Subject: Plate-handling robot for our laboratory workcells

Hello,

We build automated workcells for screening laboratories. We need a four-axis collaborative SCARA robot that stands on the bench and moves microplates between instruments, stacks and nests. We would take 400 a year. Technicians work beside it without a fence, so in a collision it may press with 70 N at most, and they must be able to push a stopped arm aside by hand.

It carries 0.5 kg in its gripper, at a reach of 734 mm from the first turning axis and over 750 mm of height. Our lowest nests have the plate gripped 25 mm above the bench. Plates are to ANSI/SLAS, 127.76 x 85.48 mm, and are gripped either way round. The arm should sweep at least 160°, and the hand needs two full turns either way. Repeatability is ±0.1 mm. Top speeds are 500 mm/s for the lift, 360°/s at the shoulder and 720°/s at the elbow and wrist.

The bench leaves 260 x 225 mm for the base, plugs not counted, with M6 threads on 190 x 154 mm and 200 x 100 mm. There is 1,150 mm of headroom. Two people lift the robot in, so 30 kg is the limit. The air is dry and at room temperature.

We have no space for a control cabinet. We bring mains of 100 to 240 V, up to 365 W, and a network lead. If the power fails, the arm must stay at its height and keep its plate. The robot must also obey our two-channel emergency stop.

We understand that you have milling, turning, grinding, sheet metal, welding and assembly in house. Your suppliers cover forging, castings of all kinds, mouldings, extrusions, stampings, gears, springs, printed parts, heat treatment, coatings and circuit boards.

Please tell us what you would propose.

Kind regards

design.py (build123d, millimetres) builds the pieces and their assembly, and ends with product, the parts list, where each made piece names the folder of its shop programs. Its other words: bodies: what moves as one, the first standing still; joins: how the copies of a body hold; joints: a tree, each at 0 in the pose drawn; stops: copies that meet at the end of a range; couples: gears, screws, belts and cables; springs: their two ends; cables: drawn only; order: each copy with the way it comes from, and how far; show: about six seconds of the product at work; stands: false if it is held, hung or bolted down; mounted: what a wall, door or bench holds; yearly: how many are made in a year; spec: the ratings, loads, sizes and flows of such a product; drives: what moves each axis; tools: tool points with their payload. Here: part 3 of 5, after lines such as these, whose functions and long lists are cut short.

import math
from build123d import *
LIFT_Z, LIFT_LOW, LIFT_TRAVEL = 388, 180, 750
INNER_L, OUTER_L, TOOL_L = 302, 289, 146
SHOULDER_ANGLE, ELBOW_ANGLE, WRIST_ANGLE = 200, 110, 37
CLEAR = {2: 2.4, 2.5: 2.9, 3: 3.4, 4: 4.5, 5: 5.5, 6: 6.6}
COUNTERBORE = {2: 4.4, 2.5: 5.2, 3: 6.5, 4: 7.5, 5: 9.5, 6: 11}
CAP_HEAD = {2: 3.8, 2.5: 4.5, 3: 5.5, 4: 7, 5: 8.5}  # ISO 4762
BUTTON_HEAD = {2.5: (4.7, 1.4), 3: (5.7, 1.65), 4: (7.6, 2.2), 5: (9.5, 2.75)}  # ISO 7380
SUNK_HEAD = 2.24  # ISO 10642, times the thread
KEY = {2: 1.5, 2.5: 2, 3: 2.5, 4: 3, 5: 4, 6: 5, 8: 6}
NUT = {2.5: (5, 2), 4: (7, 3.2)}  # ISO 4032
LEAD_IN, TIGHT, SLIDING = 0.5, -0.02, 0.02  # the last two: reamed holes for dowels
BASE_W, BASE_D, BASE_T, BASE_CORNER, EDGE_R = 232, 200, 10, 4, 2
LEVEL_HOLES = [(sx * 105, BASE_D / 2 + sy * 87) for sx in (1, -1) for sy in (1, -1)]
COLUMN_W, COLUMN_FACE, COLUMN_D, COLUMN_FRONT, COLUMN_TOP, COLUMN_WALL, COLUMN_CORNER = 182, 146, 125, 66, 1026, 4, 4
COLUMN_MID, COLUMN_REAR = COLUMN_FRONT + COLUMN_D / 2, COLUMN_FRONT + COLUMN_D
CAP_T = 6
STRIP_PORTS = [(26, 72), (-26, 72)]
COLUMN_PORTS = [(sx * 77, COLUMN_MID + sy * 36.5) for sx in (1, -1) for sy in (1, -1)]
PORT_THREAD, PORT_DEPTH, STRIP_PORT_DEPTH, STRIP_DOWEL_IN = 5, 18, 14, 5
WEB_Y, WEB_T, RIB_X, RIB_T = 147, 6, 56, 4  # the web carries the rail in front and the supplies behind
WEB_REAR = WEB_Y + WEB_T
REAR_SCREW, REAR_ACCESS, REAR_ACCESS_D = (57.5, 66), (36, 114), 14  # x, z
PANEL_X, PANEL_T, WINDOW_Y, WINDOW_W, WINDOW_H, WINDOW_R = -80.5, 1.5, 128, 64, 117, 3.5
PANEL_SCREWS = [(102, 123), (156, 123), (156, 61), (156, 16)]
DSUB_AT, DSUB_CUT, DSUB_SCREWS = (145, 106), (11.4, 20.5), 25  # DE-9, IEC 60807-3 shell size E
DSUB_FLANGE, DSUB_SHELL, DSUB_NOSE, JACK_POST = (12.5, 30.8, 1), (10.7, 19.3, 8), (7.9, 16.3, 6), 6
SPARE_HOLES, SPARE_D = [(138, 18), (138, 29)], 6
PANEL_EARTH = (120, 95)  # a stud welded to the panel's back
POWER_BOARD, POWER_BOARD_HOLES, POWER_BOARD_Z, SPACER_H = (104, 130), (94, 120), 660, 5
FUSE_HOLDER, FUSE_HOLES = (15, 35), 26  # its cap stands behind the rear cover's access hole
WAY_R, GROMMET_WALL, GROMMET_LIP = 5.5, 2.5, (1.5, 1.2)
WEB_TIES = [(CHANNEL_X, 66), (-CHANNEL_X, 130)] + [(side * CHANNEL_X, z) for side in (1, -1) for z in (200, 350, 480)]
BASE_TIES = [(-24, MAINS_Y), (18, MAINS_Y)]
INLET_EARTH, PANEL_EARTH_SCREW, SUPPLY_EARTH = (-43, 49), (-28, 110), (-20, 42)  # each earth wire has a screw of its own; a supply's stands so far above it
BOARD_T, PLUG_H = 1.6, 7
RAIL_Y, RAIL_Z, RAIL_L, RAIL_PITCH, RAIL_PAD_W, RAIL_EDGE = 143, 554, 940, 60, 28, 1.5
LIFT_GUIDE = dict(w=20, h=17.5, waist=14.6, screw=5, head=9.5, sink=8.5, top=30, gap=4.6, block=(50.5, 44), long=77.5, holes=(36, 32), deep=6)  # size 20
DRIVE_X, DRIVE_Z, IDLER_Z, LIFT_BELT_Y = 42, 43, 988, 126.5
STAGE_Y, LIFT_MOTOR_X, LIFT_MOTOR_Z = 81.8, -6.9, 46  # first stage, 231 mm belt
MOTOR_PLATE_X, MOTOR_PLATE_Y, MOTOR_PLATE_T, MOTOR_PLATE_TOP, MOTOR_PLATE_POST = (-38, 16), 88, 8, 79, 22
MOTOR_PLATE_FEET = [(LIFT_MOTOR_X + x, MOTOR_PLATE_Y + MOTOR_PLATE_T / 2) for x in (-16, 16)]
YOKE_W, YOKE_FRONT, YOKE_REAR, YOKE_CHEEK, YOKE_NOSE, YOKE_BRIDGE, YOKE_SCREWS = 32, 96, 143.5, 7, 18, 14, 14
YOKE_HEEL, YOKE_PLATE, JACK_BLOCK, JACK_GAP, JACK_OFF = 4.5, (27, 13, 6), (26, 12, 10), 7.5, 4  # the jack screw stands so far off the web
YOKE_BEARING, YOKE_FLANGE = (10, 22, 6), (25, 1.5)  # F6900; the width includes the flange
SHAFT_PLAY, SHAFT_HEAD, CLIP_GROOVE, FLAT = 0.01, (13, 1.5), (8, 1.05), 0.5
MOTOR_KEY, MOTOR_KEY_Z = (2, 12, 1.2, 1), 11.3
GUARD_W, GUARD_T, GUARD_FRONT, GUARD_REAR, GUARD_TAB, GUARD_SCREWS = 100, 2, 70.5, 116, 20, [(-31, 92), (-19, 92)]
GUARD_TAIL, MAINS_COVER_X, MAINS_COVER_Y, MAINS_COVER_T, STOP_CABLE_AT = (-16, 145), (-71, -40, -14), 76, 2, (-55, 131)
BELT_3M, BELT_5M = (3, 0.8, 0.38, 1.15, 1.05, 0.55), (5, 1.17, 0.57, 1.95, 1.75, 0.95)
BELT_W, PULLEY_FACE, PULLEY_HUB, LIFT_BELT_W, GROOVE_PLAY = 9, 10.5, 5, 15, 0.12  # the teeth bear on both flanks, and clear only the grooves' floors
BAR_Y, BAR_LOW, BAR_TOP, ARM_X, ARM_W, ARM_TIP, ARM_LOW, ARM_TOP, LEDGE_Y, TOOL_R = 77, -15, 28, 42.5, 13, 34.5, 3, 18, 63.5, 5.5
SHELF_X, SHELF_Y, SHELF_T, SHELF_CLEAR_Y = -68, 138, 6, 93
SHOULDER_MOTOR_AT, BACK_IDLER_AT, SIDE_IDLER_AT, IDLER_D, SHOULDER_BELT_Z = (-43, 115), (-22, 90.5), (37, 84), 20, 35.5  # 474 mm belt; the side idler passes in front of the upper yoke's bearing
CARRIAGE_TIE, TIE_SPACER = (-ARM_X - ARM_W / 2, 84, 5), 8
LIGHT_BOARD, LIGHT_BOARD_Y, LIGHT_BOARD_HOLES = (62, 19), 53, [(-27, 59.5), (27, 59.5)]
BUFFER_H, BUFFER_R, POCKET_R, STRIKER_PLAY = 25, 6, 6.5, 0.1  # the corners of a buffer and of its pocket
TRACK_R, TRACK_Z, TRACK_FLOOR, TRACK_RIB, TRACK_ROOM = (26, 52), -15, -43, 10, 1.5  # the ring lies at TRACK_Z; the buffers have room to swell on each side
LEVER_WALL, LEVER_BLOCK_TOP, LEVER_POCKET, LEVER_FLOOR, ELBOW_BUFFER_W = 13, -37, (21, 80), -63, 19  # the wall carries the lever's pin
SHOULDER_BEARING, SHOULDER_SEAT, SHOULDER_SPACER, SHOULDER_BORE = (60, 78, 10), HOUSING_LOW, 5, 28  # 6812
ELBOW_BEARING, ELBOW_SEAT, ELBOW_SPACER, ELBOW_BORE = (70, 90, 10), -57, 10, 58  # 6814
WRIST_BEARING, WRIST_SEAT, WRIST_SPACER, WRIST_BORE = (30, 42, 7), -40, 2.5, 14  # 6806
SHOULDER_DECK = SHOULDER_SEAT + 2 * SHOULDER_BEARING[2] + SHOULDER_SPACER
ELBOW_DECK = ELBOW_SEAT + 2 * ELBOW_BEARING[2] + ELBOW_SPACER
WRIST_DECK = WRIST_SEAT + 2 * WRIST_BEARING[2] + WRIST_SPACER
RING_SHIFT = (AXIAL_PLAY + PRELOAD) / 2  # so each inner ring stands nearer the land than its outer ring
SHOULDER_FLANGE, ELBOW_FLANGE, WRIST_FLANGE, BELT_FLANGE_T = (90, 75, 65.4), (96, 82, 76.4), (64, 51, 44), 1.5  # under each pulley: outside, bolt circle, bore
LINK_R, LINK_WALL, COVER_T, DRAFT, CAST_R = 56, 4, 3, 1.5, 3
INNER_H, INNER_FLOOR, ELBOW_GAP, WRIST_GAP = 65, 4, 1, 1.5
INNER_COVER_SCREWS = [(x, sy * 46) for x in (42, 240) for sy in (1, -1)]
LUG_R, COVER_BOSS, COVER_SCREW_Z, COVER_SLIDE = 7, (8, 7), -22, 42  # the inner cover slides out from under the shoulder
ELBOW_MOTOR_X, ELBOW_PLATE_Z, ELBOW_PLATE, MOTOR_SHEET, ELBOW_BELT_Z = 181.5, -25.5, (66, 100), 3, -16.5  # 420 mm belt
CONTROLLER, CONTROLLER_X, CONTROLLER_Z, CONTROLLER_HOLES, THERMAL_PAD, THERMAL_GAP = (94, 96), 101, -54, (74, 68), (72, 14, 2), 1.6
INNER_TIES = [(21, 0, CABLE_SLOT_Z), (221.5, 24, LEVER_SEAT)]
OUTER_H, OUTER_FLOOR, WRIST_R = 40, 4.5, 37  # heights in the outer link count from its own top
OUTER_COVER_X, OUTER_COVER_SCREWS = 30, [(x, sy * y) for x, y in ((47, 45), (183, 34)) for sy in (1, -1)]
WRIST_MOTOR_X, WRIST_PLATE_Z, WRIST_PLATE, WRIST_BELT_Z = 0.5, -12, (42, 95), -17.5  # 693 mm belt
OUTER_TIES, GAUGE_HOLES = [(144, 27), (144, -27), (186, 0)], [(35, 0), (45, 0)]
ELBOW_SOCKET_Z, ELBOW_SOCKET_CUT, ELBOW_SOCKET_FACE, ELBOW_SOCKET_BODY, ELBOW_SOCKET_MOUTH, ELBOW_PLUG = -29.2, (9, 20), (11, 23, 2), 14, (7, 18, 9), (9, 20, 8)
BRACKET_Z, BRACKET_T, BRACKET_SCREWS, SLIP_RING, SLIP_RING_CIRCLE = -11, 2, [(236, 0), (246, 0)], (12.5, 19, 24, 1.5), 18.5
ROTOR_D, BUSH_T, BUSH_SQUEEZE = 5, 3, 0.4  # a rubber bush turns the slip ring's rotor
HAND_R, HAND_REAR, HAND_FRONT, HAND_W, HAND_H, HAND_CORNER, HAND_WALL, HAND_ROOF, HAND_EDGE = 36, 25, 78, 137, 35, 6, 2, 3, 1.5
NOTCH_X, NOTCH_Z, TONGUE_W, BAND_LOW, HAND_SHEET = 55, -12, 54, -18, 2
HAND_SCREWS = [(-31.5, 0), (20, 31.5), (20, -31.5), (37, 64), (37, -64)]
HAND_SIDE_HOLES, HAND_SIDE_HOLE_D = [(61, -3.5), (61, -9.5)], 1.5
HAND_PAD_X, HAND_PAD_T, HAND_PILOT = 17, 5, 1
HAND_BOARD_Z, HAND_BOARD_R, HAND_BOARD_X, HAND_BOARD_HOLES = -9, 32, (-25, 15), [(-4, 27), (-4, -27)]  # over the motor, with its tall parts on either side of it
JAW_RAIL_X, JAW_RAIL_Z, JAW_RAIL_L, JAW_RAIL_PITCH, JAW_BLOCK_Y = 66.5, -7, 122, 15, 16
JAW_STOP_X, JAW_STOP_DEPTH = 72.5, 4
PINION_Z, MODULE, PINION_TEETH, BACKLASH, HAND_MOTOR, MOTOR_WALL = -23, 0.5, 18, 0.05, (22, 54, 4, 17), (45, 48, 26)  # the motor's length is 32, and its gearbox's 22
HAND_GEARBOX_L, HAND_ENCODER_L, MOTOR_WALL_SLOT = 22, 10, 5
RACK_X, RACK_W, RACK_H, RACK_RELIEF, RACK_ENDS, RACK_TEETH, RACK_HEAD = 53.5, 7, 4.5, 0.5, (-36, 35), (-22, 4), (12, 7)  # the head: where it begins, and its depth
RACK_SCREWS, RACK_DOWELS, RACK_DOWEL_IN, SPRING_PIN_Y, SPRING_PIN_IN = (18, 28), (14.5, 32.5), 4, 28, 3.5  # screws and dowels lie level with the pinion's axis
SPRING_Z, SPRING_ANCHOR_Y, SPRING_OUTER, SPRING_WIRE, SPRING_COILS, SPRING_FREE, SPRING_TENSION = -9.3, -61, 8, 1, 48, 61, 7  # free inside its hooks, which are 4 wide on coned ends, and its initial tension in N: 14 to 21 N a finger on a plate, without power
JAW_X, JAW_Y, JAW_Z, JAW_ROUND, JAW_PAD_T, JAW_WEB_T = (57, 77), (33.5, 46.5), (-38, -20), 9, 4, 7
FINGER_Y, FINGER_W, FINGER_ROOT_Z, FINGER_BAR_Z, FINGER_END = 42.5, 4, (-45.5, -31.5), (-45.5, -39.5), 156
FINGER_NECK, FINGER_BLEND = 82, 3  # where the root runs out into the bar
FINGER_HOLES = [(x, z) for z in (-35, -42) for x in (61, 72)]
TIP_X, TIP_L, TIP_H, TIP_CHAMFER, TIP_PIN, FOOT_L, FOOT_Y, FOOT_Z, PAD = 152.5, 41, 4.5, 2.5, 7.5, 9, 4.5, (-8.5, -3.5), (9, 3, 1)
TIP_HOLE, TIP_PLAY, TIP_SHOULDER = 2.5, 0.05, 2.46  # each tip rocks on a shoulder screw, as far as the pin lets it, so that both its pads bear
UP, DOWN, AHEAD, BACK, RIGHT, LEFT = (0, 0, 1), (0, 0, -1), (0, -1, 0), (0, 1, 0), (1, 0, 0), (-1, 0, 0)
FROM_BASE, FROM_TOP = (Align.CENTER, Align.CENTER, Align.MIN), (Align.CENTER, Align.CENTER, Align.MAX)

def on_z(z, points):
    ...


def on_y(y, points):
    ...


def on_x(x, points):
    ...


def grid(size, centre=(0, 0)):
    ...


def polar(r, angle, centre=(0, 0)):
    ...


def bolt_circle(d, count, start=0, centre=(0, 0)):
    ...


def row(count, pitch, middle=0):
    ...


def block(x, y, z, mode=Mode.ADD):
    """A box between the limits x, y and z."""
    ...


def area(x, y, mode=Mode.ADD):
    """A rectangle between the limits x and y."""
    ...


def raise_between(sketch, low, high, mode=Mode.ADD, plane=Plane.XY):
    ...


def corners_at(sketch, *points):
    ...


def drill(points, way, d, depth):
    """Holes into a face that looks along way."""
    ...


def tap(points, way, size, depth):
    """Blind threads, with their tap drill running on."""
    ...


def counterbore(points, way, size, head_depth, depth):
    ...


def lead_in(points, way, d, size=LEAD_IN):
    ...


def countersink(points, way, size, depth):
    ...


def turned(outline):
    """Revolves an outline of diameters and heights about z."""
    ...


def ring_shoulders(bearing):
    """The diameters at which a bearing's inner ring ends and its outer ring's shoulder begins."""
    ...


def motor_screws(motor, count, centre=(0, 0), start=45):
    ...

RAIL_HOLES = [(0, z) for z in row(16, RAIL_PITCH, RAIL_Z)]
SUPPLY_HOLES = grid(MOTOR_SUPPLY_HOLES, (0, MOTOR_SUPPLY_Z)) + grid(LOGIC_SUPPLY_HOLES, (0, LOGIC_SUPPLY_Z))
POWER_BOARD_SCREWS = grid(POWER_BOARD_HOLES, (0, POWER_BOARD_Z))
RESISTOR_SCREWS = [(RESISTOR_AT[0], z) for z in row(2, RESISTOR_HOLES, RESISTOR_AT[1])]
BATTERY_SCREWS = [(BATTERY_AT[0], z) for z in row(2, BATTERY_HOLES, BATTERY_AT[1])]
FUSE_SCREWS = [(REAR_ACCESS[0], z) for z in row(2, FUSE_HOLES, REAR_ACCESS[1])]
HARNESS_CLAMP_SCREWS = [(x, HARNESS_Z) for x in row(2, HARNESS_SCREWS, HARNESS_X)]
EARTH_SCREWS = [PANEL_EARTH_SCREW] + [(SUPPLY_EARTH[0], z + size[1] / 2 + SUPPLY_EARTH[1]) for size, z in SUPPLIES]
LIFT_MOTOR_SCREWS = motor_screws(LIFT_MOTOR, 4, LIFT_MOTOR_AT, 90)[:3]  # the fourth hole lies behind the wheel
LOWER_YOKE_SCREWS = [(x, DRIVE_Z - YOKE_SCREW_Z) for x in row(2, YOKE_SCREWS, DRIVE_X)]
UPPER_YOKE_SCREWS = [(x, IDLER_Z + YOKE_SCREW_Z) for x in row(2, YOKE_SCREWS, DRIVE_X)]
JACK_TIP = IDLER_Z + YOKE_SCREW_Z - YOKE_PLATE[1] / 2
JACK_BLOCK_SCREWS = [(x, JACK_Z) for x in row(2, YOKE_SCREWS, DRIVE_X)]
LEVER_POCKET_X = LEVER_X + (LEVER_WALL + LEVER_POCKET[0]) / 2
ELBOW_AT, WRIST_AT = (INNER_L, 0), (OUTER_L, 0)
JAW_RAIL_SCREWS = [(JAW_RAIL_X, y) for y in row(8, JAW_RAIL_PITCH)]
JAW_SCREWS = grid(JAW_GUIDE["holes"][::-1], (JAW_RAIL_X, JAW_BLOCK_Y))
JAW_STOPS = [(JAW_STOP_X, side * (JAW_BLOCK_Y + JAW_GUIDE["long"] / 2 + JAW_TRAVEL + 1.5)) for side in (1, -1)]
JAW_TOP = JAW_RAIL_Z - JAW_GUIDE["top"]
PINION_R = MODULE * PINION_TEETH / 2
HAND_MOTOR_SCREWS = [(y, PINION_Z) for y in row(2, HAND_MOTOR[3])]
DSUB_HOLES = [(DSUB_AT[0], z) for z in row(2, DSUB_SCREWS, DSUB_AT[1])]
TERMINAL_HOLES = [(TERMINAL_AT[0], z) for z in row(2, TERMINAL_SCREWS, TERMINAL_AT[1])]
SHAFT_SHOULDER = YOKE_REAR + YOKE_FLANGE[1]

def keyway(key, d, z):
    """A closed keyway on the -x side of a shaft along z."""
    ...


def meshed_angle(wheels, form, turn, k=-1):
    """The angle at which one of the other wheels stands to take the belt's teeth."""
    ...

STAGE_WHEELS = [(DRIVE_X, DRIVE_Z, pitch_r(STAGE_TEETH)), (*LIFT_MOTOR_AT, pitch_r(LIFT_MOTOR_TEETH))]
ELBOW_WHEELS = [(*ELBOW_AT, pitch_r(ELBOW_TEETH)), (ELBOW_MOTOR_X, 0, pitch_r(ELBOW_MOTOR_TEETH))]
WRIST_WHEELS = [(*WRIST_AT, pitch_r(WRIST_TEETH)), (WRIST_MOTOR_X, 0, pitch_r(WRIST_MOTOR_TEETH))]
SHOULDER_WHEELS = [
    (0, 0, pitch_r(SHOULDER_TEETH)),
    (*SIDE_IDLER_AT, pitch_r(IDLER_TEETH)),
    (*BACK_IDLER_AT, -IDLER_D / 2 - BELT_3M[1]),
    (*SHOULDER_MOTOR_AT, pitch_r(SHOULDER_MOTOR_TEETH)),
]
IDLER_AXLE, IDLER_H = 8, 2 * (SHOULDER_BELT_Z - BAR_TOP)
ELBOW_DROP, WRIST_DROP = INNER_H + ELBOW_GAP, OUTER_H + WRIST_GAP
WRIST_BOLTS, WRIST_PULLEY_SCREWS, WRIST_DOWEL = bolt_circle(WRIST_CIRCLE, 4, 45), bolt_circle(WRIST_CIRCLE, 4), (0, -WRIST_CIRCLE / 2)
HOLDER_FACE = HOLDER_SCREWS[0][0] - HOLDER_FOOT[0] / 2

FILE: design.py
def make_slip_ring_bracket():
    with BuildPart() as bracket:
        with BuildSketch():
            Circle(SLIP_RING[2] / 2 + 1)
            with Locations(((BRACKET_SCREWS[0][0] - OUTER_L) / 2, 0)):
                SlotCenterToCenter(OUTER_L - BRACKET_SCREWS[0][0], 12)
            Circle(WRIST_BORE / 2 + 0.2, mode=Mode.SUBTRACT)
        extrude(amount=BRACKET_T)
        drill([(x - OUTER_L, y, BRACKET_T) for x, y in BRACKET_SCREWS], UP, CLEAR[3], BRACKET_T)
        drill(on_z(BRACKET_T, bolt_circle(SLIP_RING_CIRCLE, 3)), UP, 2, BRACKET_T)
    return bracket.part


def make_slip_ring_bush():
    with BuildPart() as bush:
        with BuildSketch():
            Circle((WRIST_BORE + BUSH_SQUEEZE) / 2)
            Circle((ROTOR_D - BUSH_SQUEEZE) / 2, mode=Mode.SUBTRACT)
        extrude(amount=BUSH_T)
    return bush.part


# ---------------------------------------------------------------- gripper


def hand_outline(inset=0, front=HAND_FRONT):
    r, half, rear = HAND_R - inset, HAND_W / 2 - inset, HAND_REAR + inset
    with BuildSketch() as outline:
        Circle(r)
        area((0, rear), (-r, r))
        area((rear, front), (-half, half))
        fillet(corners_at(outline, (rear, half), (rear, -half)), HAND_CORNER - inset)
        fillet(corners_at(outline, (rear, r), (rear, -r)), HAND_CORNER + inset)
    return outline.sketch


def hand_room(z):
    """The pocket from below, less whatever hangs lower than z"""
    with BuildSketch() as room:
        add(hand_outline(HAND_WALL, HAND_FRONT + 20))
        for x, y in HAND_SCREWS + HAND_BOARD_HOLES * (z > HAND_BOARD_Z):
            with Locations(Location((x, y), 180 if y == 0 else math.copysign(90, y))):
                with Locations((5, 0)):
                    SlotCenterToCenter(10, 6.5, mode=Mode.SUBTRACT)
        if z > JAW_RAIL_Z:
            area((JAW_RAIL_X - 5, 2 * HAND_FRONT), row(2, HAND_W), Mode.SUBTRACT)
        if z > -HAND_PAD_T:
            area((-HAND_R, HAND_PAD_X), row(2, HAND_W), Mode.SUBTRACT)
            area((0, HAND_FRONT), (-HAND_W, SPRING_ANCHOR_Y + 5), Mode.SUBTRACT)
        offset(amount=-4.2)
        offset(amount=4.2)
        area(MOTOR_WALL[:2], row(2, MOTOR_WALL[2]), Mode.SUBTRACT)
    return room.sketch


def make_gripper_housing():
    with BuildPart() as housing:
        raise_between(hand_outline(), -HAND_H, 0)
        fillet(housing.edges().group_by(Axis.Z)[-1], HAND_EDGE)
        for z in (HAND_BOARD_Z, JAW_RAIL_Z, -HAND_PAD_T, -HAND_ROOF):
            raise_between(hand_room(z), -HAND_H, z, Mode.SUBTRACT)
        with BuildSketch(Plane.YZ.offset(HAND_FRONT)):  # takes the cover's front
            with Locations((0, -HAND_ROOF - HAND_H / 2)):
                RectangleRounded(HAND_W - 2 * HAND_WALL, HAND_H, 2)
        extrude(amount=-HAND_SHEET, mode=Mode.SUBTRACT)
        block((NOTCH_X, HAND_FRONT), row(2, HAND_W), (-HAND_H, NOTCH_Z), Mode.SUBTRACT)
        drill([(0, 0, 0)], UP, ring_shoulders(WRIST_BEARING)[0] + 0.04, HAND_PILOT)
        drill([(0, 0, 0)], UP, WRIST_BORE, HAND_PAD_T)
        drill(on_z(0, WRIST_BOLTS), UP, CLEAR[3], HAND_PAD_T)
        drill([(*WRIST_DOWEL, 0)], UP, 2 + TIGHT, HAND_PAD_T)
        tap(on_z(-HAND_H, HAND_SCREWS), DOWN, 2.5, 6)
        tap(on_z(HAND_BOARD_Z, HAND_BOARD_HOLES), DOWN, 2.5, 5.5)
        tap(on_z(JAW_RAIL_Z, JAW_RAIL_SCREWS), DOWN, 2, 4.2)
        drill(on_z(JAW_RAIL_Z, JAW_STOPS), DOWN, 3 + TIGHT, JAW_STOP_DEPTH)
        drill([(RACK_X, SPRING_ANCHOR_Y, -HAND_PAD_T)], DOWN, 2 + TIGHT, HAND_PAD_T - 1.5)
        drill(on_y(-HAND_W / 2, HAND_SIDE_HOLES), AHEAD, HAND_SIDE_HOLE_D, HAND_WALL)
        drill([(MOTOR_WALL[1], 0, PINION_Z)], RIGHT, 11, MOTOR_WALL[1] - MOTOR_WALL[0])
        block(MOTOR_WALL[:2], row(2, MOTOR_WALL_SLOT), (-HAND_H, PINION_Z), Mode.SUBTRACT)  # the motor's shaft comes up through it
        drill(on_x(MOTOR_WALL[1], HAND_MOTOR_SCREWS), RIGHT, CLEAR[2], MOTOR_WALL[1] - MOTOR_WALL[0])
    return housing.part


def hand_cover_floor(front):
    with BuildSketch() as floor:
        add(hand_outline())
        area((NOTCH_X, HAND_FRONT), row(2, HAND_W), Mode.SUBTRACT)
        area((0, front), row(2, TONGUE_W))
    return floor.sketch


def hand_cover_front():
    """The T-shaped front: y, z."""
    half = HAND_W / 2 - HAND_WALL - 0.4
    with BuildSketch() as front:
        area((-half, half), (BAND_LOW, -HAND_ROOF - 0.4))
        fillet(front.vertices().group_by(Axis.Y)[0], 4)
        fillet(front.vertices().group_by(Axis.Y)[-1], 2)
        area(row(2, TONGUE_W), (HAND_SHEET - HAND_H, BAND_LOW))
    return front.sketch


def make_gripper_cover():
    bend_x, bend_z = HAND_FRONT - 2 * HAND_SHEET, HAND_SHEET - HAND_H
    with BuildPart() as cover:
        raise_between(hand_cover_floor(bend_x), -HAND_H - HAND_SHEET, -HAND_H)
        with BuildSketch(Plane.XZ):
            with Locations((bend_x, bend_z)):
                Circle(2 * HAND_SHEET)
                Circle(HAND_SHEET, mode=Mode.SUBTRACT)
            area((bend_x, HAND_FRONT), (bend_z, -2 * HAND_H), Mode.INTERSECT)
        extrude(amount=TONGUE_W / 2, both=True)
        raise_between(hand_cover_front(), HAND_FRONT - HAND_SHEET, HAND_FRONT, plane=Plane.YZ)
        countersink(on_z(-HAND_H - HAND_SHEET, HAND_SCREWS), DOWN, 2.5, HAND_SHEET)
    return cover.part


def make_left_jaw():
    rear, pad, web_low = JAW_X[0], JAW_TOP - JAW_PAD_T, 2 * PINION_Z - JAW_TOP
    with BuildPart() as jaw:
        with BuildSketch(Plane.YZ) as mount:
            area(JAW_Y, JAW_Z)
            fillet(corners_at(mount, (JAW_Y[1], JAW_Z[1])), JAW_ROUND)
        extrude(Plane.YZ.offset(rear) * mount.sketch_local, amount=JAW_X[1] - rear)
        block(JAW_X, (FINGER_Y - FINGER_W / 2, JAW_Y[1]), (JAW_Z[0], FINGER_ROOT_Z[1]), Mode.SUBTRACT)
        block((rear, HAND_FRONT - 3), row(2, 20, JAW_BLOCK_Y), (pad, JAW_TOP))  # sits on the guide block
        block((rear, rear + JAW_WEB_T), (RACK_HEAD[0], JAW_Y[0] + 3), (web_low, JAW_TOP))  # carries the rack
        drill(on_z(JAW_TOP, JAW_SCREWS), UP, CLEAR[2], JAW_PAD_T)
        drill(on_z(web_low, JAW_SCREWS), DOWN, COUNTERBORE[2], pad - web_low)
        drill(on_x(rear, [(y, PINION_Z) for y in RACK_SCREWS]), LEFT, 2, JAW_WEB_T)
        drill(on_x(rear, [(y, PINION_Z) for y in RACK_DOWELS]), LEFT, 2 + TIGHT, RACK_DOWEL_IN)
        drill(on_y(JAW_Y[0], FINGER_HOLES[:2]), AHEAD, 2.5, FINGER_Y - JAW_Y[0])
    return jaw.part


def mirrored(piece):
    with BuildPart() as other:
        add(piece)
        mirror(about=Plane.XZ, mode=Mode.REPLACE)
    return other.part


def make_right_jaw():
    return mirrored(make_left_jaw())


def make_left_finger():
    inside = FINGER_Y - FINGER_W / 2
    with BuildPart() as finger:
        with BuildSketch(Plane.XZ.offset(-inside)) as side:
            area(JAW_X, FINGER_ROOT_Z)
            area((JAW_X[1], FINGER_END), (FINGER_ROOT_Z[0], FINGER_BAR_Z[1]))
            fillet(corners_at(side, (JAW_X[1], FINGER_BAR_Z[1])), 3.5)
        extrude(amount=inside - JAW_Y[1])
        with BuildSketch(mode=Mode.PRIVATE) as relief:
            area((FINGER_NECK, FINGER_END), (inside + FINGER_W, JAW_Y[1] + FINGER_BLEND))
            fillet(corners_at(relief, (FINGER_NECK, inside + FINGER_W)), FINGER_BLEND)
        raise_between(relief.sketch, *FINGER_ROOT_Z, Mode.SUBTRACT)
        counterbore(on_y(JAW_Y[1], FINGER_HOLES), BACK, 2.5, 2.5, JAW_Y[1] - inside)
        drill([(x, FINGER_Y, FINGER_BAR_Z[1]) for x in (TIP_X, TIP_X - TIP_PIN)], UP, 2, FINGER_BAR_Z[1] - FINGER_ROOT_Z[0])  # for the tip's screw and its pin
    return finger.part


def make_right_finger():
    return mirrored(make_left_finger())


def make_finger_tip():
    """The same piece on both fingers; the plate lies toward -y."""
    end, half = TIP_L / 2, FINGER_W / 2
    with BuildPart() as tip:
        with BuildSketch(Plane.XY.offset(-TIP_H)):
            Polygon((-end, -half), (end, -half), (end, 0), (end - 7, half), (7 - end, half), (-end, 0), align=None)
        extrude(amount=TIP_H)
        chamfer(tip.edges().group_by(Axis.Z)[-1].filter_by(Axis.Y), TIP_CHAMFER)
        for side in (1, -1):
            block((side * (end - FOOT_L), side * end), (-FOOT_Y, 0), FOOT_Z)
        drill([(x, 0, 0) for x in row(3, TIP_PIN)], UP, TIP_HOLE, TIP_H)
    return tip.part


def make_finger_pad():
    with BuildPart() as pad:
        Box(*PAD, align=FROM_BASE)
    return pad.part

def make_rack():
    """Along y, with its pitch line at z = 0 and its teeth down. Two dowels in its head set the mesh."""
    step, lean = math.pi * MODULE, math.tan(math.radians(20))
    half = step / 4 + BACKLASH / 2
    with BuildPart() as rack:
        with BuildSketch(Plane.YZ) as side:
            area(RACK_ENDS, (-MODULE, RACK_H))
            area((RACK_HEAD[0], RACK_ENDS[1]), (-RACK_HEAD[1], 0))
            fillet(corners_at(side, (RACK_HEAD[0], -MODULE)), 3.2)
            with Locations(*[(k * step, 0) for k in range(RACK_TEETH[0], RACK_TEETH[1] + 1)]):
                Polygon((-half - lean * MODULE, -MODULE), (half + lean * MODULE, -MODULE), (half - lean * 1.25 * MODULE, 1.25 * MODULE), (lean * 1.25 * MODULE - half, 1.25 * MODULE), align=None, mode=Mode.SUBTRACT)
        extrude(amount=RACK_W / 2, both=True)
        block((RACK_W / 2 - RACK_RELIEF, RACK_W), (RACK_ENDS[0], RACK_HEAD[0]), (-RACK_HEAD[1], RACK_H), Mode.SUBTRACT)  # clears the other jaw
        drill(on_x(RACK_W / 2, [(y, -PINION_R) for y in RACK_SCREWS]), RIGHT, CLEAR[2], RACK_W)
        drill(on_x(RACK_W / 2, [(y, -PINION_R) for y in RACK_DOWELS]), RIGHT, 2 + SLIDING, RACK_W)
        drill([(0, SPRING_PIN_Y, RACK_H)], UP, 2 + TIGHT, SPRING_PIN_IN)
    return rack.part


PINION_W, PINION_HUB, PINION_BORE = 7, (7.5, 4.5), HAND_MOTOR[2] + SLIDING
PINION_SCREW_Z = PINION_W + PINION_HUB[1] / 2


def make_pinion():
    base, root, tip = PINION_R * math.cos(math.radians(20)), PINION_R - 1.25 * MODULE, PINION_R + MODULE

    def flank(r):
        """Half a gap's angle at radius r."""
        involute = lambda a: math.tan(a) - a
        return math.degrees((math.pi * MODULE / 4 + BACKLASH / 2) / PINION_R + involute(math.acos(base / max(r, base))) - involute(math.radians(20)))

    with BuildSketch() as gap:
        with BuildLine():
            for side in (1, -1):
                Line(polar(root, side * flank(root)), polar(base, side * flank(base)))
                ThreePointArc(*[polar(r, side * flank(r)) for r in (base, PINION_R, tip + 0.1)])
            for r in (root, tip + 0.1):
                Line(polar(r, flank(r)), polar(r, -flank(r)))
        make_face()
    with BuildPart() as pinion:
        with BuildSketch():
            Circle(tip)
            with PolarLocations(0, PINION_TEETH):
                add(gap.sketch, mode=Mode.SUBTRACT)
        extrude(amount=PINION_W)
        Cylinder(PINION_HUB[0] / 2, PINION_W + PINION_HUB[1], align=FROM_BASE)
        drill([(0, 0, 0)], DOWN, PINION_BORE, PINION_W + PINION_HUB[1])
        drill([(PINION_HUB[0] / 2, 0, PINION_SCREW_Z)], RIGHT, 2, PINION_HUB[0] / 2)
    return pinion.part


SPRING_L = SPRING_PIN_Y - SPRING_ANCHOR_Y - 2  # between the pins; the hooks go on round their necks


def make_closing_spring():
    with BuildPart() as spring:
        Cylinder(SPRING_OUTER / 2, SPRING_L, align=FROM_BASE)
        Cylinder(SPRING_OUTER / 2 - SPRING_WIRE, SPRING_L, align=FROM_BASE, mode=Mode.SUBTRACT)
    return spring.part


# ---------------------------------------------------------------- circuit boards


def bare_board(size, holes, hole):
    with BuildPart() as board:
        with BuildSketch():
            RectangleRounded(*size, 2)
        extrude(amount=BOARD_T)
        drill(on_z(BOARD_T, holes), UP, hole, BOARD_T)
    return board.part


def make_controller_board():
    return bare_board(CONTROLLER, grid(CONTROLLER_HOLES), 3.2)


def make_power_board():
    return bare_board(POWER_BOARD, grid(POWER_BOARD_HOLES), 3.2)


def make_light_board():
    return bare_board(LIGHT_BOARD, [(x, y - LIGHT_BOARD_Y) for x, y in LIGHT_BOARD_HOLES], 2.7)


def make_gripper_board():
    with BuildPart() as board:
        with BuildSketch():
            Circle(HAND_BOARD_R)
            area(HAND_BOARD_X, (-HAND_R, HAND_R), Mode.INTERSECT)
        extrude(amount=BOARD_T)
        drill(on_z(BOARD_T, HAND_BOARD_HOLES), UP, 2.7, BOARD_T)
    return board.part


# ---------------------------------------------------------------- bought parts


def hexagon_socket(top, key, depth):
    with BuildSketch(Plane.XY.offset(top)) as socket:
        RegularPolygon(key / 2, 6, major_radius=False)
    extrude(socket.sketch, amount=-depth, mode=Mode.SUBTRACT)


def make_screw(standard, size, length):
    with BuildPart() as screw:
        Cylinder(size / 2, length, align=FROM_TOP)
        if standard == "ISO4762":
            Cylinder(CAP_HEAD[size] / 2, size, align=FROM_BASE)
            hexagon_socket(size, KEY[size], size / 2)
        elif standard == "ISO7380":
            head, high = BUTTON_HEAD[size]
            with BuildSketch(Plane.XZ):
                with BuildLine():
                    Polyline((0.21 * head, high), (0, high), (0, 0), (head / 2, 0), (head / 2, 0.15 * high))
                    RadiusArc((head / 2, 0.15 * high), (0.21 * head, high), -0.55 * head)
                make_face()
            revolve(axis=Axis.Z)
            hexagon_socket(high, 0.6 * size, 0.6 * high)
        elif standard == "ISO10642":
            Cone(size / 2, SUNK_HEAD * size / 2, (SUNK_HEAD - 1) * size / 2, align=FROM_TOP)
            hexagon_socket(0, 0.6 * size, 0.4 * size)
        else:
            hexagon_socket(0, size / 2, size / 2)
    return screw.part


def make_tube(outside, bore, length, align=FROM_BASE):
    with BuildPart() as tube:
        Cylinder(outside / 2, length, align=align)
        if bore:
            Cylinder(bore / 2, length, align=align, mode=Mode.SUBTRACT)
    return tube.part


def make_dowel(d, length):
    with BuildPart() as dowel:
        Cylinder(d / 2, length, align=FROM_BASE)
        chamfer(dowel.edges().filter_by(GeomType.CIRCLE), d / 10)
    return dowel.part


def make_slotted_pin(d, length):
    with BuildPart() as pin:
        add(make_tube(d, 0.6 * d, length, FROM_TOP))
        block(row(2, 0.12 * d), (-d, 0), (-length, 0), Mode.SUBTRACT)
    return pin.part


def make_nut(size):
    with BuildPart() as nut:
        with BuildSketch():
            RegularPolygon(NUT[size][0] / 2, 6, major_radius=False)
            Circle(size / 2, mode=Mode.SUBTRACT)
        extrude(amount=NUT[size][1])
    return nut.part


def make_key(key):
    with BuildPart() as piece:
        with BuildSketch():
            SlotOverall(key[1], key[0])
        extrude(amount=key[0])
    return piece.part


TIP_SCREW_L, TIP_SCREW_THREAD = TIP_H + 2 * TIP_PLAY, 5


def make_tip_screw():
    with BuildPart() as screw:
        add(make_screw("ISO4762", 2, TIP_SCREW_L + TIP_SCREW_THREAD))
        Cylinder(TIP_SHOULDER / 2, TIP_SCREW_L, align=FROM_TOP)
    return screw.part


def make_grommet(hole):
    """The web lies between z = 0 and WEB_T."""
    (w, h), (lip, thick) = hole, GROMMET_LIP
    with BuildPart() as grommet:
        for more, low, high, mode in ((0, 0, WEB_T, Mode.ADD), (lip, -thick, 0, Mode.ADD), (lip, WEB_T, WEB_T + thick, Mode.ADD), (-GROMMET_WALL, -thick, WEB_T + thick, Mode.SUBTRACT)):
            with BuildSketch(Plane.XY.offset(low)):
                RectangleRounded(w + 2 * more, h + 2 * more, WAY_R + more)
            extrude(amount=high - low, mode=mode)
    return grommet.part


TOOTHED_T, RING_T, SPRUNG_T = 0.5, 0.8, 0.9


def make_toothed_washer():
    """DIN 6798 A, M4, as flattened."""
    with BuildPart() as washer:
        add(make_tube(8, 4.3, TOOTHED_T))
        with PolarLocations(4, 11):
            Box(1.8, 0.5, TOOTHED_T, align=FROM_BASE, mode=Mode.SUBTRACT)
    return washer.part


def make_spring_washer():
    """DIN 127 B, M4, as flattened."""
    with BuildPart() as washer:
        add(make_tube(7.6, 4.1, SPRUNG_T))
        block((0, 4), row(2, 0.5), (0, SPRUNG_T), Mode.SUBTRACT)
    return washer.part


def make_jack_post():
    with BuildPart() as post:
        with BuildSketch():
            RegularPolygon(NUT[2.5][0] / 2, 6, major_radius=False)
        extrude(amount=JACK_POST)
        Cylinder(2.5 / 2, JACK_POST, align=FROM_TOP)
        drill([(0, 0, JACK_POST)], UP, 2.5, JACK_POST - 1.5)
    return post.part


def make_weld_stud():
    """ISO 13918 PT, M4 x 8."""
    with BuildPart() as stud:
        turned([(0, 0), (5.5, 0), (5.5, 1), (3.5, 1), (3.5, 2), (4, 2), (4, 7.6), (3.2, 8), (0, 8)])
    return stud.part


def make_hole_plug():
    with BuildPart() as plug:
        turned([(0, 1.5), (7.5, 1.5), (8.5, 1), (8.5, 0), (SPARE_D - 0.1, 0), (SPARE_D - 0.1, -PANEL_T), (SPARE_D + 0.6, -PANEL_T), (SPARE_D - 1, -7), (SPARE_D - 2, -7), (SPARE_D - 2, 0), (0, 0)])
        for size in ((1.2, 8), (8, 1.2)):
            block(row(2, size[0]), row(2, size[1]), (-7, -0.5), Mode.SUBTRACT)
    return plug.part


def make_fuse_holder():
    d, high = FUSE_HOLDER
    with BuildPart() as holder:
        with BuildSketch():
            SlotCenterToCenter(FUSE_HOLES, 9, rotation=90)
        extrude(amount=3)
        turned([(0, 0), (d, 0), (d, high - 7), (d - 2.5, high - 7), (d - 2.5, high), (0, high)])
        block(row(2, 1.2), row(2, 8), (high - 1.5, high), Mode.SUBTRACT)
        drill([(0, y, 3) for y in row(2, FUSE_HOLES)], UP, CLEAR[3], 3)
    return holder.part


def make_spring_pin():
    """DIN 1469, 2 x 10: the spring's hook lies in the neck near its top."""
    with BuildPart() as pin:
        turned([(0, 0), (1.6, 0), (2, 0.2), (2, 7.4), (1.2, 7.4), (1.2, 8.6), (2, 8.6), (2, 9.8), (1.6, 10), (0, 10)])
    return pin.part


def make_clip():
    with BuildPart() as clip:
        with BuildSketch():
            Circle(CLIP_GROOVE[0])
            Circle(CLIP_GROOVE[0] / 2, mode=Mode.SUBTRACT)
            area((0, 10), (-3.3, 3.3), Mode.SUBTRACT)
        extrude(amount=1)
    return clip.part


def make_inner_ring(bearing):
    with BuildPart() as ring:
        add(make_tube(ring_shoulders(bearing)[0], bearing[0], bearing[2]))
        lead_in([(0, 0, 0)], DOWN, bearing[0], 0.3)
        lead_in([(0, 0, bearing[2])], UP, bearing[0], 0.3)
    return ring.part


def make_outer_ring(bearing, flange=None):
    """With its balls and seals."""
    with BuildPart() as ring:
        Cylinder(bearing[1] / 2, bearing[2], align=FROM_BASE)
        if flange:
            Cylinder(flange[0] / 2, flange[1], align=FROM_BASE)
        Cylinder(ring_shoulders(bearing)[0] / 2 + 0.05, bearing[2], align=FROM_BASE, mode=Mode.SUBTRACT)
        drill([(0, 0, 0)], DOWN, ring_shoulders(bearing)[1] - 1, 0.3)
        drill([(0, 0, bearing[2])], UP, ring_shoulders(bearing)[1] - 1, 0.3)
    return ring.part


def rail_section(guide, play=0):
    w, n, h = guide["w"] / 2 + play, guide["waist"] / 2 + play, guide["h"]
    side = [(w, -play), (w, h * 0.45), (n, h * 0.58), (n, h * 0.68), (w, h * 0.8), (w, h * 0.95 + play), (w - h * 0.05, h + play)]
    with BuildSketch() as section:
        Polygon(*side, *[(-y, z) for y, z in side[::-1]], align=None)
    return section.sketch


def make_rail(guide, length, count, pitch):
    with BuildPart() as rail:
        raise_between(rail_section(guide), -length / 2, length / 2, plane=Plane.YZ)
        holes = [(x, 0, guide["h"]) for x in row(count, pitch)]
        drill(holes, UP, 1.2 * guide["screw"], guide["h"])
        drill(holes, UP, guide["head"], guide["sink"])
    return rail.part


def make_guide_block(guide):
    with BuildPart() as carriage:
        block(row(2, guide["block"][0]), row(2, guide["block"][1]), (guide["gap"], guide["top"]))
        block(row(2, guide["long"]), row(2, guide["block"][1] * 0.97), (guide["gap"], guide["top"] * 0.95))
        raise_between(rail_section(guide, 0.1), -guide["long"], guide["long"], Mode.SUBTRACT, Plane.YZ)
        drill(on_z(guide["top"], grid(guide["holes"])), UP, guide["screw"], guide["deep"])
    return carriage.part


def make_motor(motor, screws, start=45):
    """The stator and its bearings: the flange's face on z = 0. One whose screws lie on its axes is round."""
    flange, length, pilot, pilot_h, circle, shaft, _ = motor
    with BuildPart() as case:
        with BuildSketch():
            Circle(circle / 2 + 4 if start else flange / 2)
            if start:
                Rectangle(flange, flange, mode=Mode.INTERSECT)
        extrude(amount=-length)
        Cylinder(pilot / 2, pilot_h, align=FROM_BASE)
        drill([(0, 0, pilot_h)], UP, shaft + 0.1, length)
        drill([(0, 0, -4)], UP, flange / 2 + 0.6, length - 8)
        drill(on_z(0, motor_screws(motor, screws, start=start)), UP, 4, 10)
    return case.part


def make_rotor(motor, key=None):
    flange, length, _, pilot_h, _, shaft, reach = motor
    with BuildPart() as rotor:
        with Locations((0, 0, reach)):
            Cylinder(shaft / 2, reach + length - pilot_h - 0.2, align=FROM_TOP)
        with Locations((0, 0, -4.2)):
            Cylinder(flange / 4, length - 8.4, align=FROM_TOP)
        block((shaft / 2 - FLAT, shaft), (-shaft, shaft), (pilot_h + 0.2, reach), Mode.SUBTRACT)
        if key:
            keyway(key, shaft, MOTOR_KEY_Z)
    return rotor.part


def make_motor_cap(motor, length):
    """An encoder behind the motor."""
    with BuildPart() as cap:
        with BuildSketch():
            RectangleRounded(motor[0] - 2, motor[0] - 2, motor[0] / 4)
        extrude(amount=-length)
    return cap.part


def make_gear_motor():
    d, length, shaft, circle = HAND_MOTOR
    with BuildPart() as case:
        Cylinder(d / 2, length + HAND_ENCODER_L, align=FROM_TOP)
        for seam in (HAND_GEARBOX_L, length):
            add(Pos(0, 0, -seam) * make_tube(d, d - 0.6, 0.4), mode=Mode.SUBTRACT)
        Cylinder(5.45, 1, align=FROM_BASE)
        drill([(0, 0, 1)], UP, shaft + 0.06, 9)
        drill([(x, 0, 0) for x in row(2, circle)], UP, 2, 4)
    return case.part


def make_gear_motor_shaft():
    with BuildPart() as shaft:
        add(Pos(0, 0, -7.8) * make_tube(HAND_MOTOR[2], 0, 23.8))
        block((HAND_MOTOR[2] / 2 - FLAT, 5), (-5, 5), (4, 20), Mode.SUBTRACT)
    return shaft.part


def make_idler_sleeve():
    low, high = row(2, PULLEY_FACE + 2.2, IDLER_H / 2)
    with BuildPart() as sleeve:
        turned([(5.2, 0), (10, 0), (10, low), (IDLER_AXLE, low), (IDLER_AXLE, high), (10, high), (10, IDLER_H), (5.2, IDLER_H)])
    return sleeve.part


def make_stud(d, high, size, length):
    """A urethane bumper on a threaded stud."""
    with BuildPart() as stud:
        Cylinder(d / 2, high, align=FROM_BASE)
        chamfer(stud.edges().group_by(Axis.Z)[-1], d / 10)
        Cylinder(size / 2, length, align=FROM_TOP)
    return stud.part


def make_slip_ring():
    d, length, flange, thick = SLIP_RING
    with BuildPart() as ring:
        Cylinder(d / 2, length, align=FROM_TOP)
        Cylinder(flange / 2, thick, align=FROM_BASE)
        Cylinder(d / 2 - 1, 5, align=FROM_BASE)
        drill([(0, 0, -length)], DOWN, ROTOR_D + 0.1, 10)
        drill(on_z(thick, bolt_circle(SLIP_RING_CIRCLE, 3)), UP, CLEAR[2], thick)
    return ring.part


def make_slip_ring_rotor():
    return make_tube(ROTOR_D, 0, BUSH_T + 10.4)


def make_supply(size, holes):
    """An enclosed supply: its base on z = 0, its terminals toward +y."""
    w, l, h = size
    with BuildPart() as supply:
        block(row(2, w), (-l / 2, l / 2 - 17), (0, h))
        block(row(2, w), row(2, l), (0, 5))
        block(row(2, 49), (l / 2 - 17, l / 2 - 2), (0, h - 13))
        for x in row(6, 9.5):
            block(row(2, 1.5, x), (l / 2 - 17, l / 2 - 2), (0, h - 5))
        drill([(x, y, h) for x in row(int(w // 12), 10) for y in row(int(l // 20), 14, -8.5)], UP, 5, 1)
        drill(on_z(0, grid(holes)), DOWN, 3, 3)
    return supply.part


def make_flanged_box(body, holes):
    """A cased resistor or a battery holder, with a screw lug at each end."""
    with BuildPart() as box:
        Box(*body, align=FROM_BASE)
        chamfer(box.edges().group_by(Axis.Z)[-1].filter_by(Axis.Y), 3)
        block(row(2, body[0]), row(2, holes + 8), (0, 3))
        drill([(0, y, 3) for y in row(2, holes)], UP, CLEAR[3], 3)
    return box.part


def make_panel_part(cut, face, behind, mouth=None, screws=0, tab=None, tabs=()):
    """A socket or switch: its flange seats on z = 0; without screws it snaps into the panel."""
    with BuildPart() as part:
        with BuildSketch():
            RectangleRounded(*face[:2], 1.5)
            if screws:
                SlotCenterToCenter(screws, 6, rotation=90)
        extrude(amount=2)
        with BuildSketch():
            RectangleRounded(face[0], min(face[1], screws - 5.5) if screws else face[1], 1.5)
        extrude(amount=face[2])
        with BuildSketch():
            RectangleRounded(cut[0] - 0.2, cut[1] - 0.2, 1.2)
        extrude(amount=-behind)
        if screws:
            drill([(0, y, 2) for y in row(2, screws)], UP, CLEAR[2.5], 2)
        else:
            with BuildSketch(Plane.YZ):
                Polygon((-cut[1] / 2 - 0.4, -PANEL_T), (0.1 - cut[1] / 2, -PANEL_T - 3), (cut[1] / 2 - 0.1, -PANEL_T - 3), (cut[1] / 2 + 0.4, -PANEL_T), align=None)
            extrude(amount=2.5, both=True)
        if mouth:
            block(row(2, mouth[0]), row(2, mouth[1]), (face[2] - mouth[2], face[2]), Mode.SUBTRACT)
        for x, y in tabs:
            block(row(2, tab[0], -x), row(2, 0.8, y), (-behind - tab[1], -behind))
    return part.part


INLET_FACE, INLET_MOUTH = (31, 24, 3), (24, 16, 15)
TERMINAL_FACE, TERMINAL_MOUTH = (13, 21, 3), (9, 16, 6)


DSUB_FACE, JUMPER_FLANGE = DSUB_FLANGE[2] + JACK_POST, 2


def d_shape(w, l, low, high, mode=Mode.ADD):
    """A D-sub's outline, whose ends lean 10 degrees."""
    lean = w * math.tan(math.radians(10))
    with BuildSketch(mode=Mode.PRIVATE) as outline:
        Polygon((w / 2, -l / 2), (w / 2, l / 2), (-w / 2, l / 2 - lean), (-w / 2, lean - l / 2), align=None)
        fillet(outline.vertices(), w / 4)
    raise_between(outline.sketch, low, high, mode)


def make_stop_socket():
    w, l, thick = DSUB_FLANGE
    with BuildPart() as socket:
        with BuildSketch():
            RectangleRounded(w, l, 1)
        extrude(amount=thick)
        d_shape(*DSUB_SHELL[:2], -DSUB_SHELL[2], 0)
        d_shape(*DSUB_NOSE[:2], thick, thick + DSUB_NOSE[2])
        drill([(0, y, thick) for y in row(2, DSUB_SCREWS)], UP, CLEAR[2.5], thick)
    return socket.part


def make_stop_jumper():
    """Its flange lies on the jack posts, at z = 0."""
    w, l, high = DSUB_NOSE
    with BuildPart() as jumper:
        with BuildSketch():
            RectangleRounded(*DSUB_FLANGE[:2], 3)
        extrude(amount=JUMPER_FLANGE)
        with BuildSketch():
            RectangleRounded(*DSUB_SHELL[:2], 1)
        extrude(amount=7)
        d_shape(w + 1.2, l + 1.2, 0.5 - high, 0)
        d_shape(w + 0.2, l + 0.2, -high, 0, Mode.SUBTRACT)
        drill([(0, y, JUMPER_FLANGE) for y in row(2, DSUB_SCREWS)], UP, CLEAR[2.5], JUMPER_FLANGE)
    return jumper.part


def make_rocker():
    with BuildPart() as rocker:
        with BuildSketch(Plane.YZ):
            Polygon((-7.5, 0), (7.5, 0), (7.5, 1), (0, 1.5), (-7.5, 4), align=None)
        extrude(amount=5, both=True)
    return rocker.part


def make_plug(mouth, grip):
    """Its nose fills the socket's mouth below z = 0."""
    with BuildPart() as plug:
        Box(*mouth, align=FROM_TOP)
        with BuildSketch():
            RectangleRounded(*grip[:2], 2)
        extrude(amount=grip[2])
    return plug.part


def make_mains_plug():
    with BuildPart() as plug:
        add(make_plug(INLET_MOUTH, (24, 18, 12)))
        with BuildSketch(Plane.XY.offset(12)):
            RectangleRounded(24, 18, 2)
        with BuildSketch(Plane.XY.offset(24)):
            RectangleRounded(14, 13, 5)
        loft()
        with Locations((0, 0, 24)):
            Cone(6.5, 5, 13, align=FROM_BASE)
    return plug.part


def make_terminal_plug():
    with BuildPart() as plug:
        add(make_plug(TERMINAL_MOUTH, (15, 21, 13)))
        drill([(x, y, 13) for x in row(2, 9) for y in row(5, 3.5)], UP, 2.6, 8)
        for y in row(5, 3.5):
            block(row(2, 4), row(2, 2.4, y), (13, 14.5))
    return plug.part


def make_tie_mount():
    with BuildPart() as mount:
        Box(14, 9, 5, align=FROM_BASE)
        block(row(2, 6.5), row(2, 9), (2, 5), Mode.SUBTRACT)
        drill([(0, 0, 2)], UP, CLEAR[3], 2)
    return mount.part


def make_button():
    """A 7 mm push button: the panel's face on z = 0."""
    with BuildPart() as button:
        turned([(0, -14), (9.5, -14), (9.5, -INNER_FLOOR), (7, -INNER_FLOOR), (7, 3), (4, 3), (4, 6), (0, 6)])
        block(row(2, 6), row(2, 0.6), (-19, -14))
    return button.part


def make_button_nut():
    with BuildPart() as nut:
        with BuildSketch():
            RegularPolygon(5, 6, major_radius=False)
            Circle(3.5, mode=Mode.SUBTRACT)
        extrude(amount=2)
    return nut.part


def make_ring_terminal():
    with BuildPart() as terminal:
        Cylinder(4, RING_T, align=FROM_BASE)
        block((0, 14), row(2, 4), (0, RING_T))
        block((8, 14), row(2, 4), (0, 3.5))
        drill([(0, 0, RING_T)], UP, 4.3, RING_T)
    return terminal.part


def make_thermal_pad():
    with BuildPart() as pad:
        Box(*THERMAL_PAD, align=FROM_BASE)
    return pad.part


# ---------------------------------------------------------------- where everything stands

WORLD = Location()
CARRIAGE = Pos(0, 0, LIFT_Z)
INNER = CARRIAGE * Rot(0, 0, SHOULDER_ANGLE)
ELBOW = INNER * Pos(*ELBOW_AT)
ELBOW_TURNED = ELBOW * Rot(0, 0, ELBOW_ANGLE)
OUTER = ELBOW_TURNED * Pos(0, 0, -ELBOW_DROP)
WRIST = OUTER * Pos(*WRIST_AT)
WRIST_TURNED = WRIST * Rot(0, 0, WRIST_ANGLE)
HAND = WRIST_TURNED * Pos(0, 0, -WRIST_DROP)
FRAMES = {"frame": WORLD, "carriage": CARRIAGE, "inner link": INNER, "outer link": OUTER, "gripper": HAND, "left jaw": HAND, "right jaw": HAND}


def place(origin, x_dir, z_dir):
    return Plane(origin=origin, x_dir=x_dir, z_dir=z_dir).location


def forward(x, y, z):
    """In the column, with its z toward the front."""
    return place((x, y, z), RIGHT, AHEAD)


def behind_web(x, z, off=0):
    return place((x, WEB_REAR + off, z), LEFT, BACK)


def at_panel(y, z, off=0):
    return place((PANEL_X - PANEL_T - off, y, z), AHEAD, LEFT)


FLIP = Rot(180, 0, 0)
EARTH_STUD = at_panel(*PANEL_EARTH, -PANEL_T) * FLIP
EARTH_SEATS = [forward(INLET_EARTH[0], WEB_Y, INLET_EARTH[1])] + [behind_web(*at) for at in EARTH_SCREWS]
EARTH_STACK, STUD_WASHER_T = TOOTHED_T + RING_T + SPRUNG_T, 1.6
JACK_POSTS = [at_panel(*at, DSUB_FLANGE[2]) for at in DSUB_HOLES] + [at_panel(*at, 2) for at in TERMINAL_HOLES]
LOWER_YOKE, UPPER_YOKE = Pos(DRIVE_X, 0, DRIVE_Z), Pos(DRIVE_X, 0, IDLER_Z) * Rot(0, 180, 0)
LIFT_PULLEYS = [forward(DRIVE_X, LIFT_BELT_Y, z) * FLIP for z in (DRIVE_Z, IDLER_Z)]
YOKE_BEARINGS = [p for z in (DRIVE_Z, IDLER_Z) for p in (forward(DRIVE_X, SHAFT_SHOULDER, z), forward(DRIVE_X, YOKE_FRONT - YOKE_FLANGE[1], z) * FLIP)]
STAGE_WHEEL = forward(DRIVE_X, STAGE_Y, DRIVE_Z)
LIFT_MOTOR_FACE = forward(LIFT_MOTOR_X, MOTOR_PLATE_Y + MOTOR_PLATE_T, LIFT_MOTOR_Z)
SHOULDER_MOTOR_FACE = CARRIAGE * Pos(*SHOULDER_MOTOR_AT, BAR_TOP - SHELF_T)
ELBOW_MOTOR_FACE = INNER * Pos(ELBOW_MOTOR_X, 0, ELBOW_PLATE_Z)
WRIST_MOTOR_FACE = OUTER * Pos(WRIST_MOTOR_X, 0, WRIST_PLATE_Z + MOTOR_SHEET) * Rot(0, 0, 90) * FLIP
HAND_MOTOR_FACE = HAND * place((MOTOR_WALL[0], 0, PINION_Z), BACK, RIGHT)
PINION = HAND_MOTOR_FACE * Pos(0, 0, RACK_X - MOTOR_WALL[0] - 4)


def rotor_turn(wheels, turn):
    """Turns a motor's pulley until it takes its belt's teeth."""
    return Rot(0, 0, meshed_angle(wheels, BELT_3M, turn))


LIFT_ROTOR = LIFT_MOTOR_FACE * rotor_turn(STAGE_WHEELS, 0)
SHOULDER_ROTOR = SHOULDER_MOTOR_FACE * rotor_turn(SHOULDER_WHEELS, SHOULDER_ANGLE)
ELBOW_ROTOR = ELBOW_MOTOR_FACE * rotor_turn(ELBOW_WHEELS, ELBOW_ANGLE)
WRIST_ROTOR = OUTER * Pos(WRIST_MOTOR_X, 0, WRIST_PLATE_Z + MOTOR_SHEET) * rotor_turn(WRIST_WHEELS, WRIST_ANGLE) * FLIP
LIFT_MOTOR_PULLEY = LIFT_ROTOR * Pos(0, 0, MOTOR_PLATE_Y + MOTOR_PLATE_T - STAGE_Y)
SHOULDER_MOTOR_PULLEY = SHOULDER_ROTOR * Pos(0, 0, SHOULDER_BELT_Z - BAR_TOP + SHELF_T)
ELBOW_MOTOR_PULLEY = ELBOW_ROTOR * Pos(0, 0, ELBOW_BELT_Z - ELBOW_PLATE_Z) * FLIP
WRIST_MOTOR_PULLEY = WRIST_ROTOR * Pos(0, 0, WRIST_PLATE_Z + MOTOR_SHEET - WRIST_BELT_Z) * FLIP
SIDE_IDLER, BACK_IDLER = (CARRIAGE * Pos(*at, BAR_TOP) for at in (SIDE_IDLER_AT, BACK_IDLER_AT))
SHOULDER_BUFFERS = [INNER * Rot(0, 0, angle) * Pos(0, 0, TRACK_FLOOR) * turn for angle in (0, 180) for turn in (WORLD, Pos(0, 0, BUFFER_H) * FLIP)]
ELBOW_BUFFERS = [INNER * Pos(LEVER_POCKET_X, 0, LEVER_FLOOR) * Rot(0, 0, angle) for angle in (0, 180)]
ELBOW_SOCKET = OUTER * place((HOLDER_FACE, 0, ELBOW_SOCKET_Z), UP, LEFT)
SHOULDER_FLANGE_Z, ELBOW_FLANGE_Z, WRIST_FLANGE_Z = (z - PULLEY_FACE / 2 - BELT_FLANGE_T for z in (SHOULDER_BELT_Z, ELBOW_BELT_Z, WRIST_BELT_Z))

SHOULDER_RINGS = [CARRIAGE * Pos(0, 0, z) for z in (SHOULDER_SEAT, SHOULDER_DECK - SHOULDER_BEARING[2])]
ELBOW_RINGS = [ELBOW * Pos(0, 0, z) for z in (ELBOW_SEAT, ELBOW_DECK - ELBOW_BEARING[2])]
WRIST_RINGS = [WRIST * Pos(0, 0, z) for z in (WRIST_SEAT, WRIST_DECK - WRIST_BEARING[2])]
SLIP_ROTOR = WRIST_TURNED * Pos(0, 0, BRACKET_Z + BRACKET_T - SLIP_RING[1] - 0.5 - BUSH_T)
RACKS = [HAND * Pos(RACK_X, 0, PINION_Z) * Rot(turn, 0, 0) * Pos(0, 0, PINION_R) for turn in (0, 180)]
TIPS = [HAND * Pos(TIP_X, side * FINGER_Y, FINGER_BAR_Z[0] - TIP_PLAY) * Rot(0, 0, turn) for side, turn in ((1, 0), (-1, 180))]
PADS = [tip * place((x, -FOOT_Y, FOOT_Z[0] + PAD[1] / 2), RIGHT, AHEAD) for tip in TIPS for x in row(2, TIP_L - FOOT_L)]
FRAME_TIES = [behind_web(*at) for at in WEB_TIES] + [Pos(*at, BASE_T) * Rot(0, 0, 90) for at in BASE_TIES]
TIE_SEAT = (CARRIAGE_TIE[0] - TIE_SPACER, *CARRIAGE_TIE[1:])
TIES = {"inner link": INNER_TIES, "outer link": on_z(OUTER_FLOOR - OUTER_H, OUTER_TIES)}
INSERTS = {"inner link": on_z(-COVER_T - COVER_BOSS[1], INNER_COVER_SCREWS), "outer link": on_z(-COVER_T - COVER_BOSS[1], OUTER_COVER_SCREWS)}


def drawn_in(rings):
    """A preloaded pair's inner rings."""
    return [at * Pos(0, 0, side * RING_SHIFT) for at, side in zip(rings, (1, -1))]


def other_side(points):
    return [(x, -y, z) for x, y, z in points]


# Screws: standard, thread, length, the body that they ride on, where their heads bear, and the way those look.
# All are set in medium thread locker, but for the earth screws, which have captive lock washers and bare seats. The supplies' makers let a screw in by 2 at most.
# The rim's, the guard's and both link covers' screws have a dry nylon patch instead, and are only drawn snug: liquid locker cracks acrylic, PC and ABS.
CAP, BUTTON, SUNK, SET = "ISO4762", "ISO7380", "ISO10642", "ISO4026"
LEFT_JAW_SCREWS, LEFT_FINGER_SCREWS = on_z(JAW_TOP - JAW_PAD_T, JAW_SCREWS), on_y(JAW_Y[1] - 2.5, FINGER_HOLES[:2])
SCREWS = {
    "Levelling screw": (SET, 8, 12, "frame", on_z(12, LEVEL_HOLES), UP),
    "Column screw": (SUNK, PORT_THREAD, 25, "frame", on_z(0, COLUMN_PORTS), DOWN),
    "Cap screw": (SUNK, PORT_THREAD, 20, "frame", on_z(COLUMN_TOP + CAP_T, COLUMN_PORTS), UP),
    "Strip top screw": (SUNK, 3, 16, "frame", on_z(COLUMN_TOP + CAP_T, STRIP_PORTS), UP),
    "Motor plate screw": (SUNK, 4, 16, "frame", on_z(0, MOTOR_PLATE_FEET), DOWN),
    "Rail screw": (CAP, 5, 16, "frame", on_y(RAIL_Y - LIFT_GUIDE["h"] + LIFT_GUIDE["sink"], RAIL_HOLES), AHEAD),
    "Supply screw": (BUTTON, 3, 8, "frame", on_y(WEB_Y, SUPPLY_HOLES), AHEAD),
    "Power board screw": (BUTTON, 3, 12, "frame", on_y(WEB_REAR + SPACER_H + BOARD_T, POWER_BOARD_SCREWS), BACK),
    "Holder screw": (BUTTON, 3, 8, "frame", on_y(WEB_REAR + 3, RESISTOR_SCREWS + BATTERY_SCREWS + FUSE_SCREWS), BACK),
    "Harness clamp screw": (BUTTON, 3, 12, "frame", on_y(WEB_REAR, HARNESS_CLAMP_SCREWS), BACK),
    "Web tie screw": (BUTTON, 3, 6, "frame", on_y(WEB_REAR + 2, WEB_TIES), BACK),
    "Base tie screw": (BUTTON, 3, 6, "frame", on_z(BASE_T + 2, BASE_TIES), UP),
    "Inlet earth screw": (BUTTON, 4, 8, "frame", on_y(WEB_Y - EARTH_STACK, [INLET_EARTH]), AHEAD),
    "Earth screw": (BUTTON, 4, 8, "frame", on_y(WEB_REAR + EARTH_STACK, EARTH_SCREWS), BACK),
    "Panel screw": (BUTTON, 3, 6, "frame", on_x(PANEL_X - PANEL_T, PANEL_SCREWS), LEFT),
    "Jumper screw": (BUTTON, 2.5, 6, "frame", on_x(PANEL_X - PANEL_T - DSUB_FACE - JUMPER_FLANGE, DSUB_HOLES), LEFT),
    "Rear cover screw": (BUTTON, 4, 10, "frame", on_y(COLUMN_REAR, [REAR_SCREW]), BACK),
    "Yoke screw": (CAP, 5, 25, "frame", on_y(WEB_REAR + YOKE_PLATE[2], LOWER_YOKE_SCREWS + UPPER_YOKE_SCREWS), BACK),
    "Jack block screw": (CAP, 4, 16, "frame", on_y(WEB_REAR + JACK_BLOCK[2], JACK_BLOCK_SCREWS), BACK),
    "Jack screw": (CAP, 4, 25, "frame", [(DRIVE_X, WEB_REAR + JACK_OFF, JACK_TIP - 25)], DOWN),
    "Lift motor screw": (CAP, 4, 16, "frame", on_y(MOTOR_PLATE_Y, LIFT_MOTOR_SCREWS), AHEAD),
    "Guard screw": (BUTTON, 3, 8, "frame", on_z(MOTOR_PLATE_TOP + GUARD_T + MAINS_COVER_T, GUARD_SCREWS), UP),
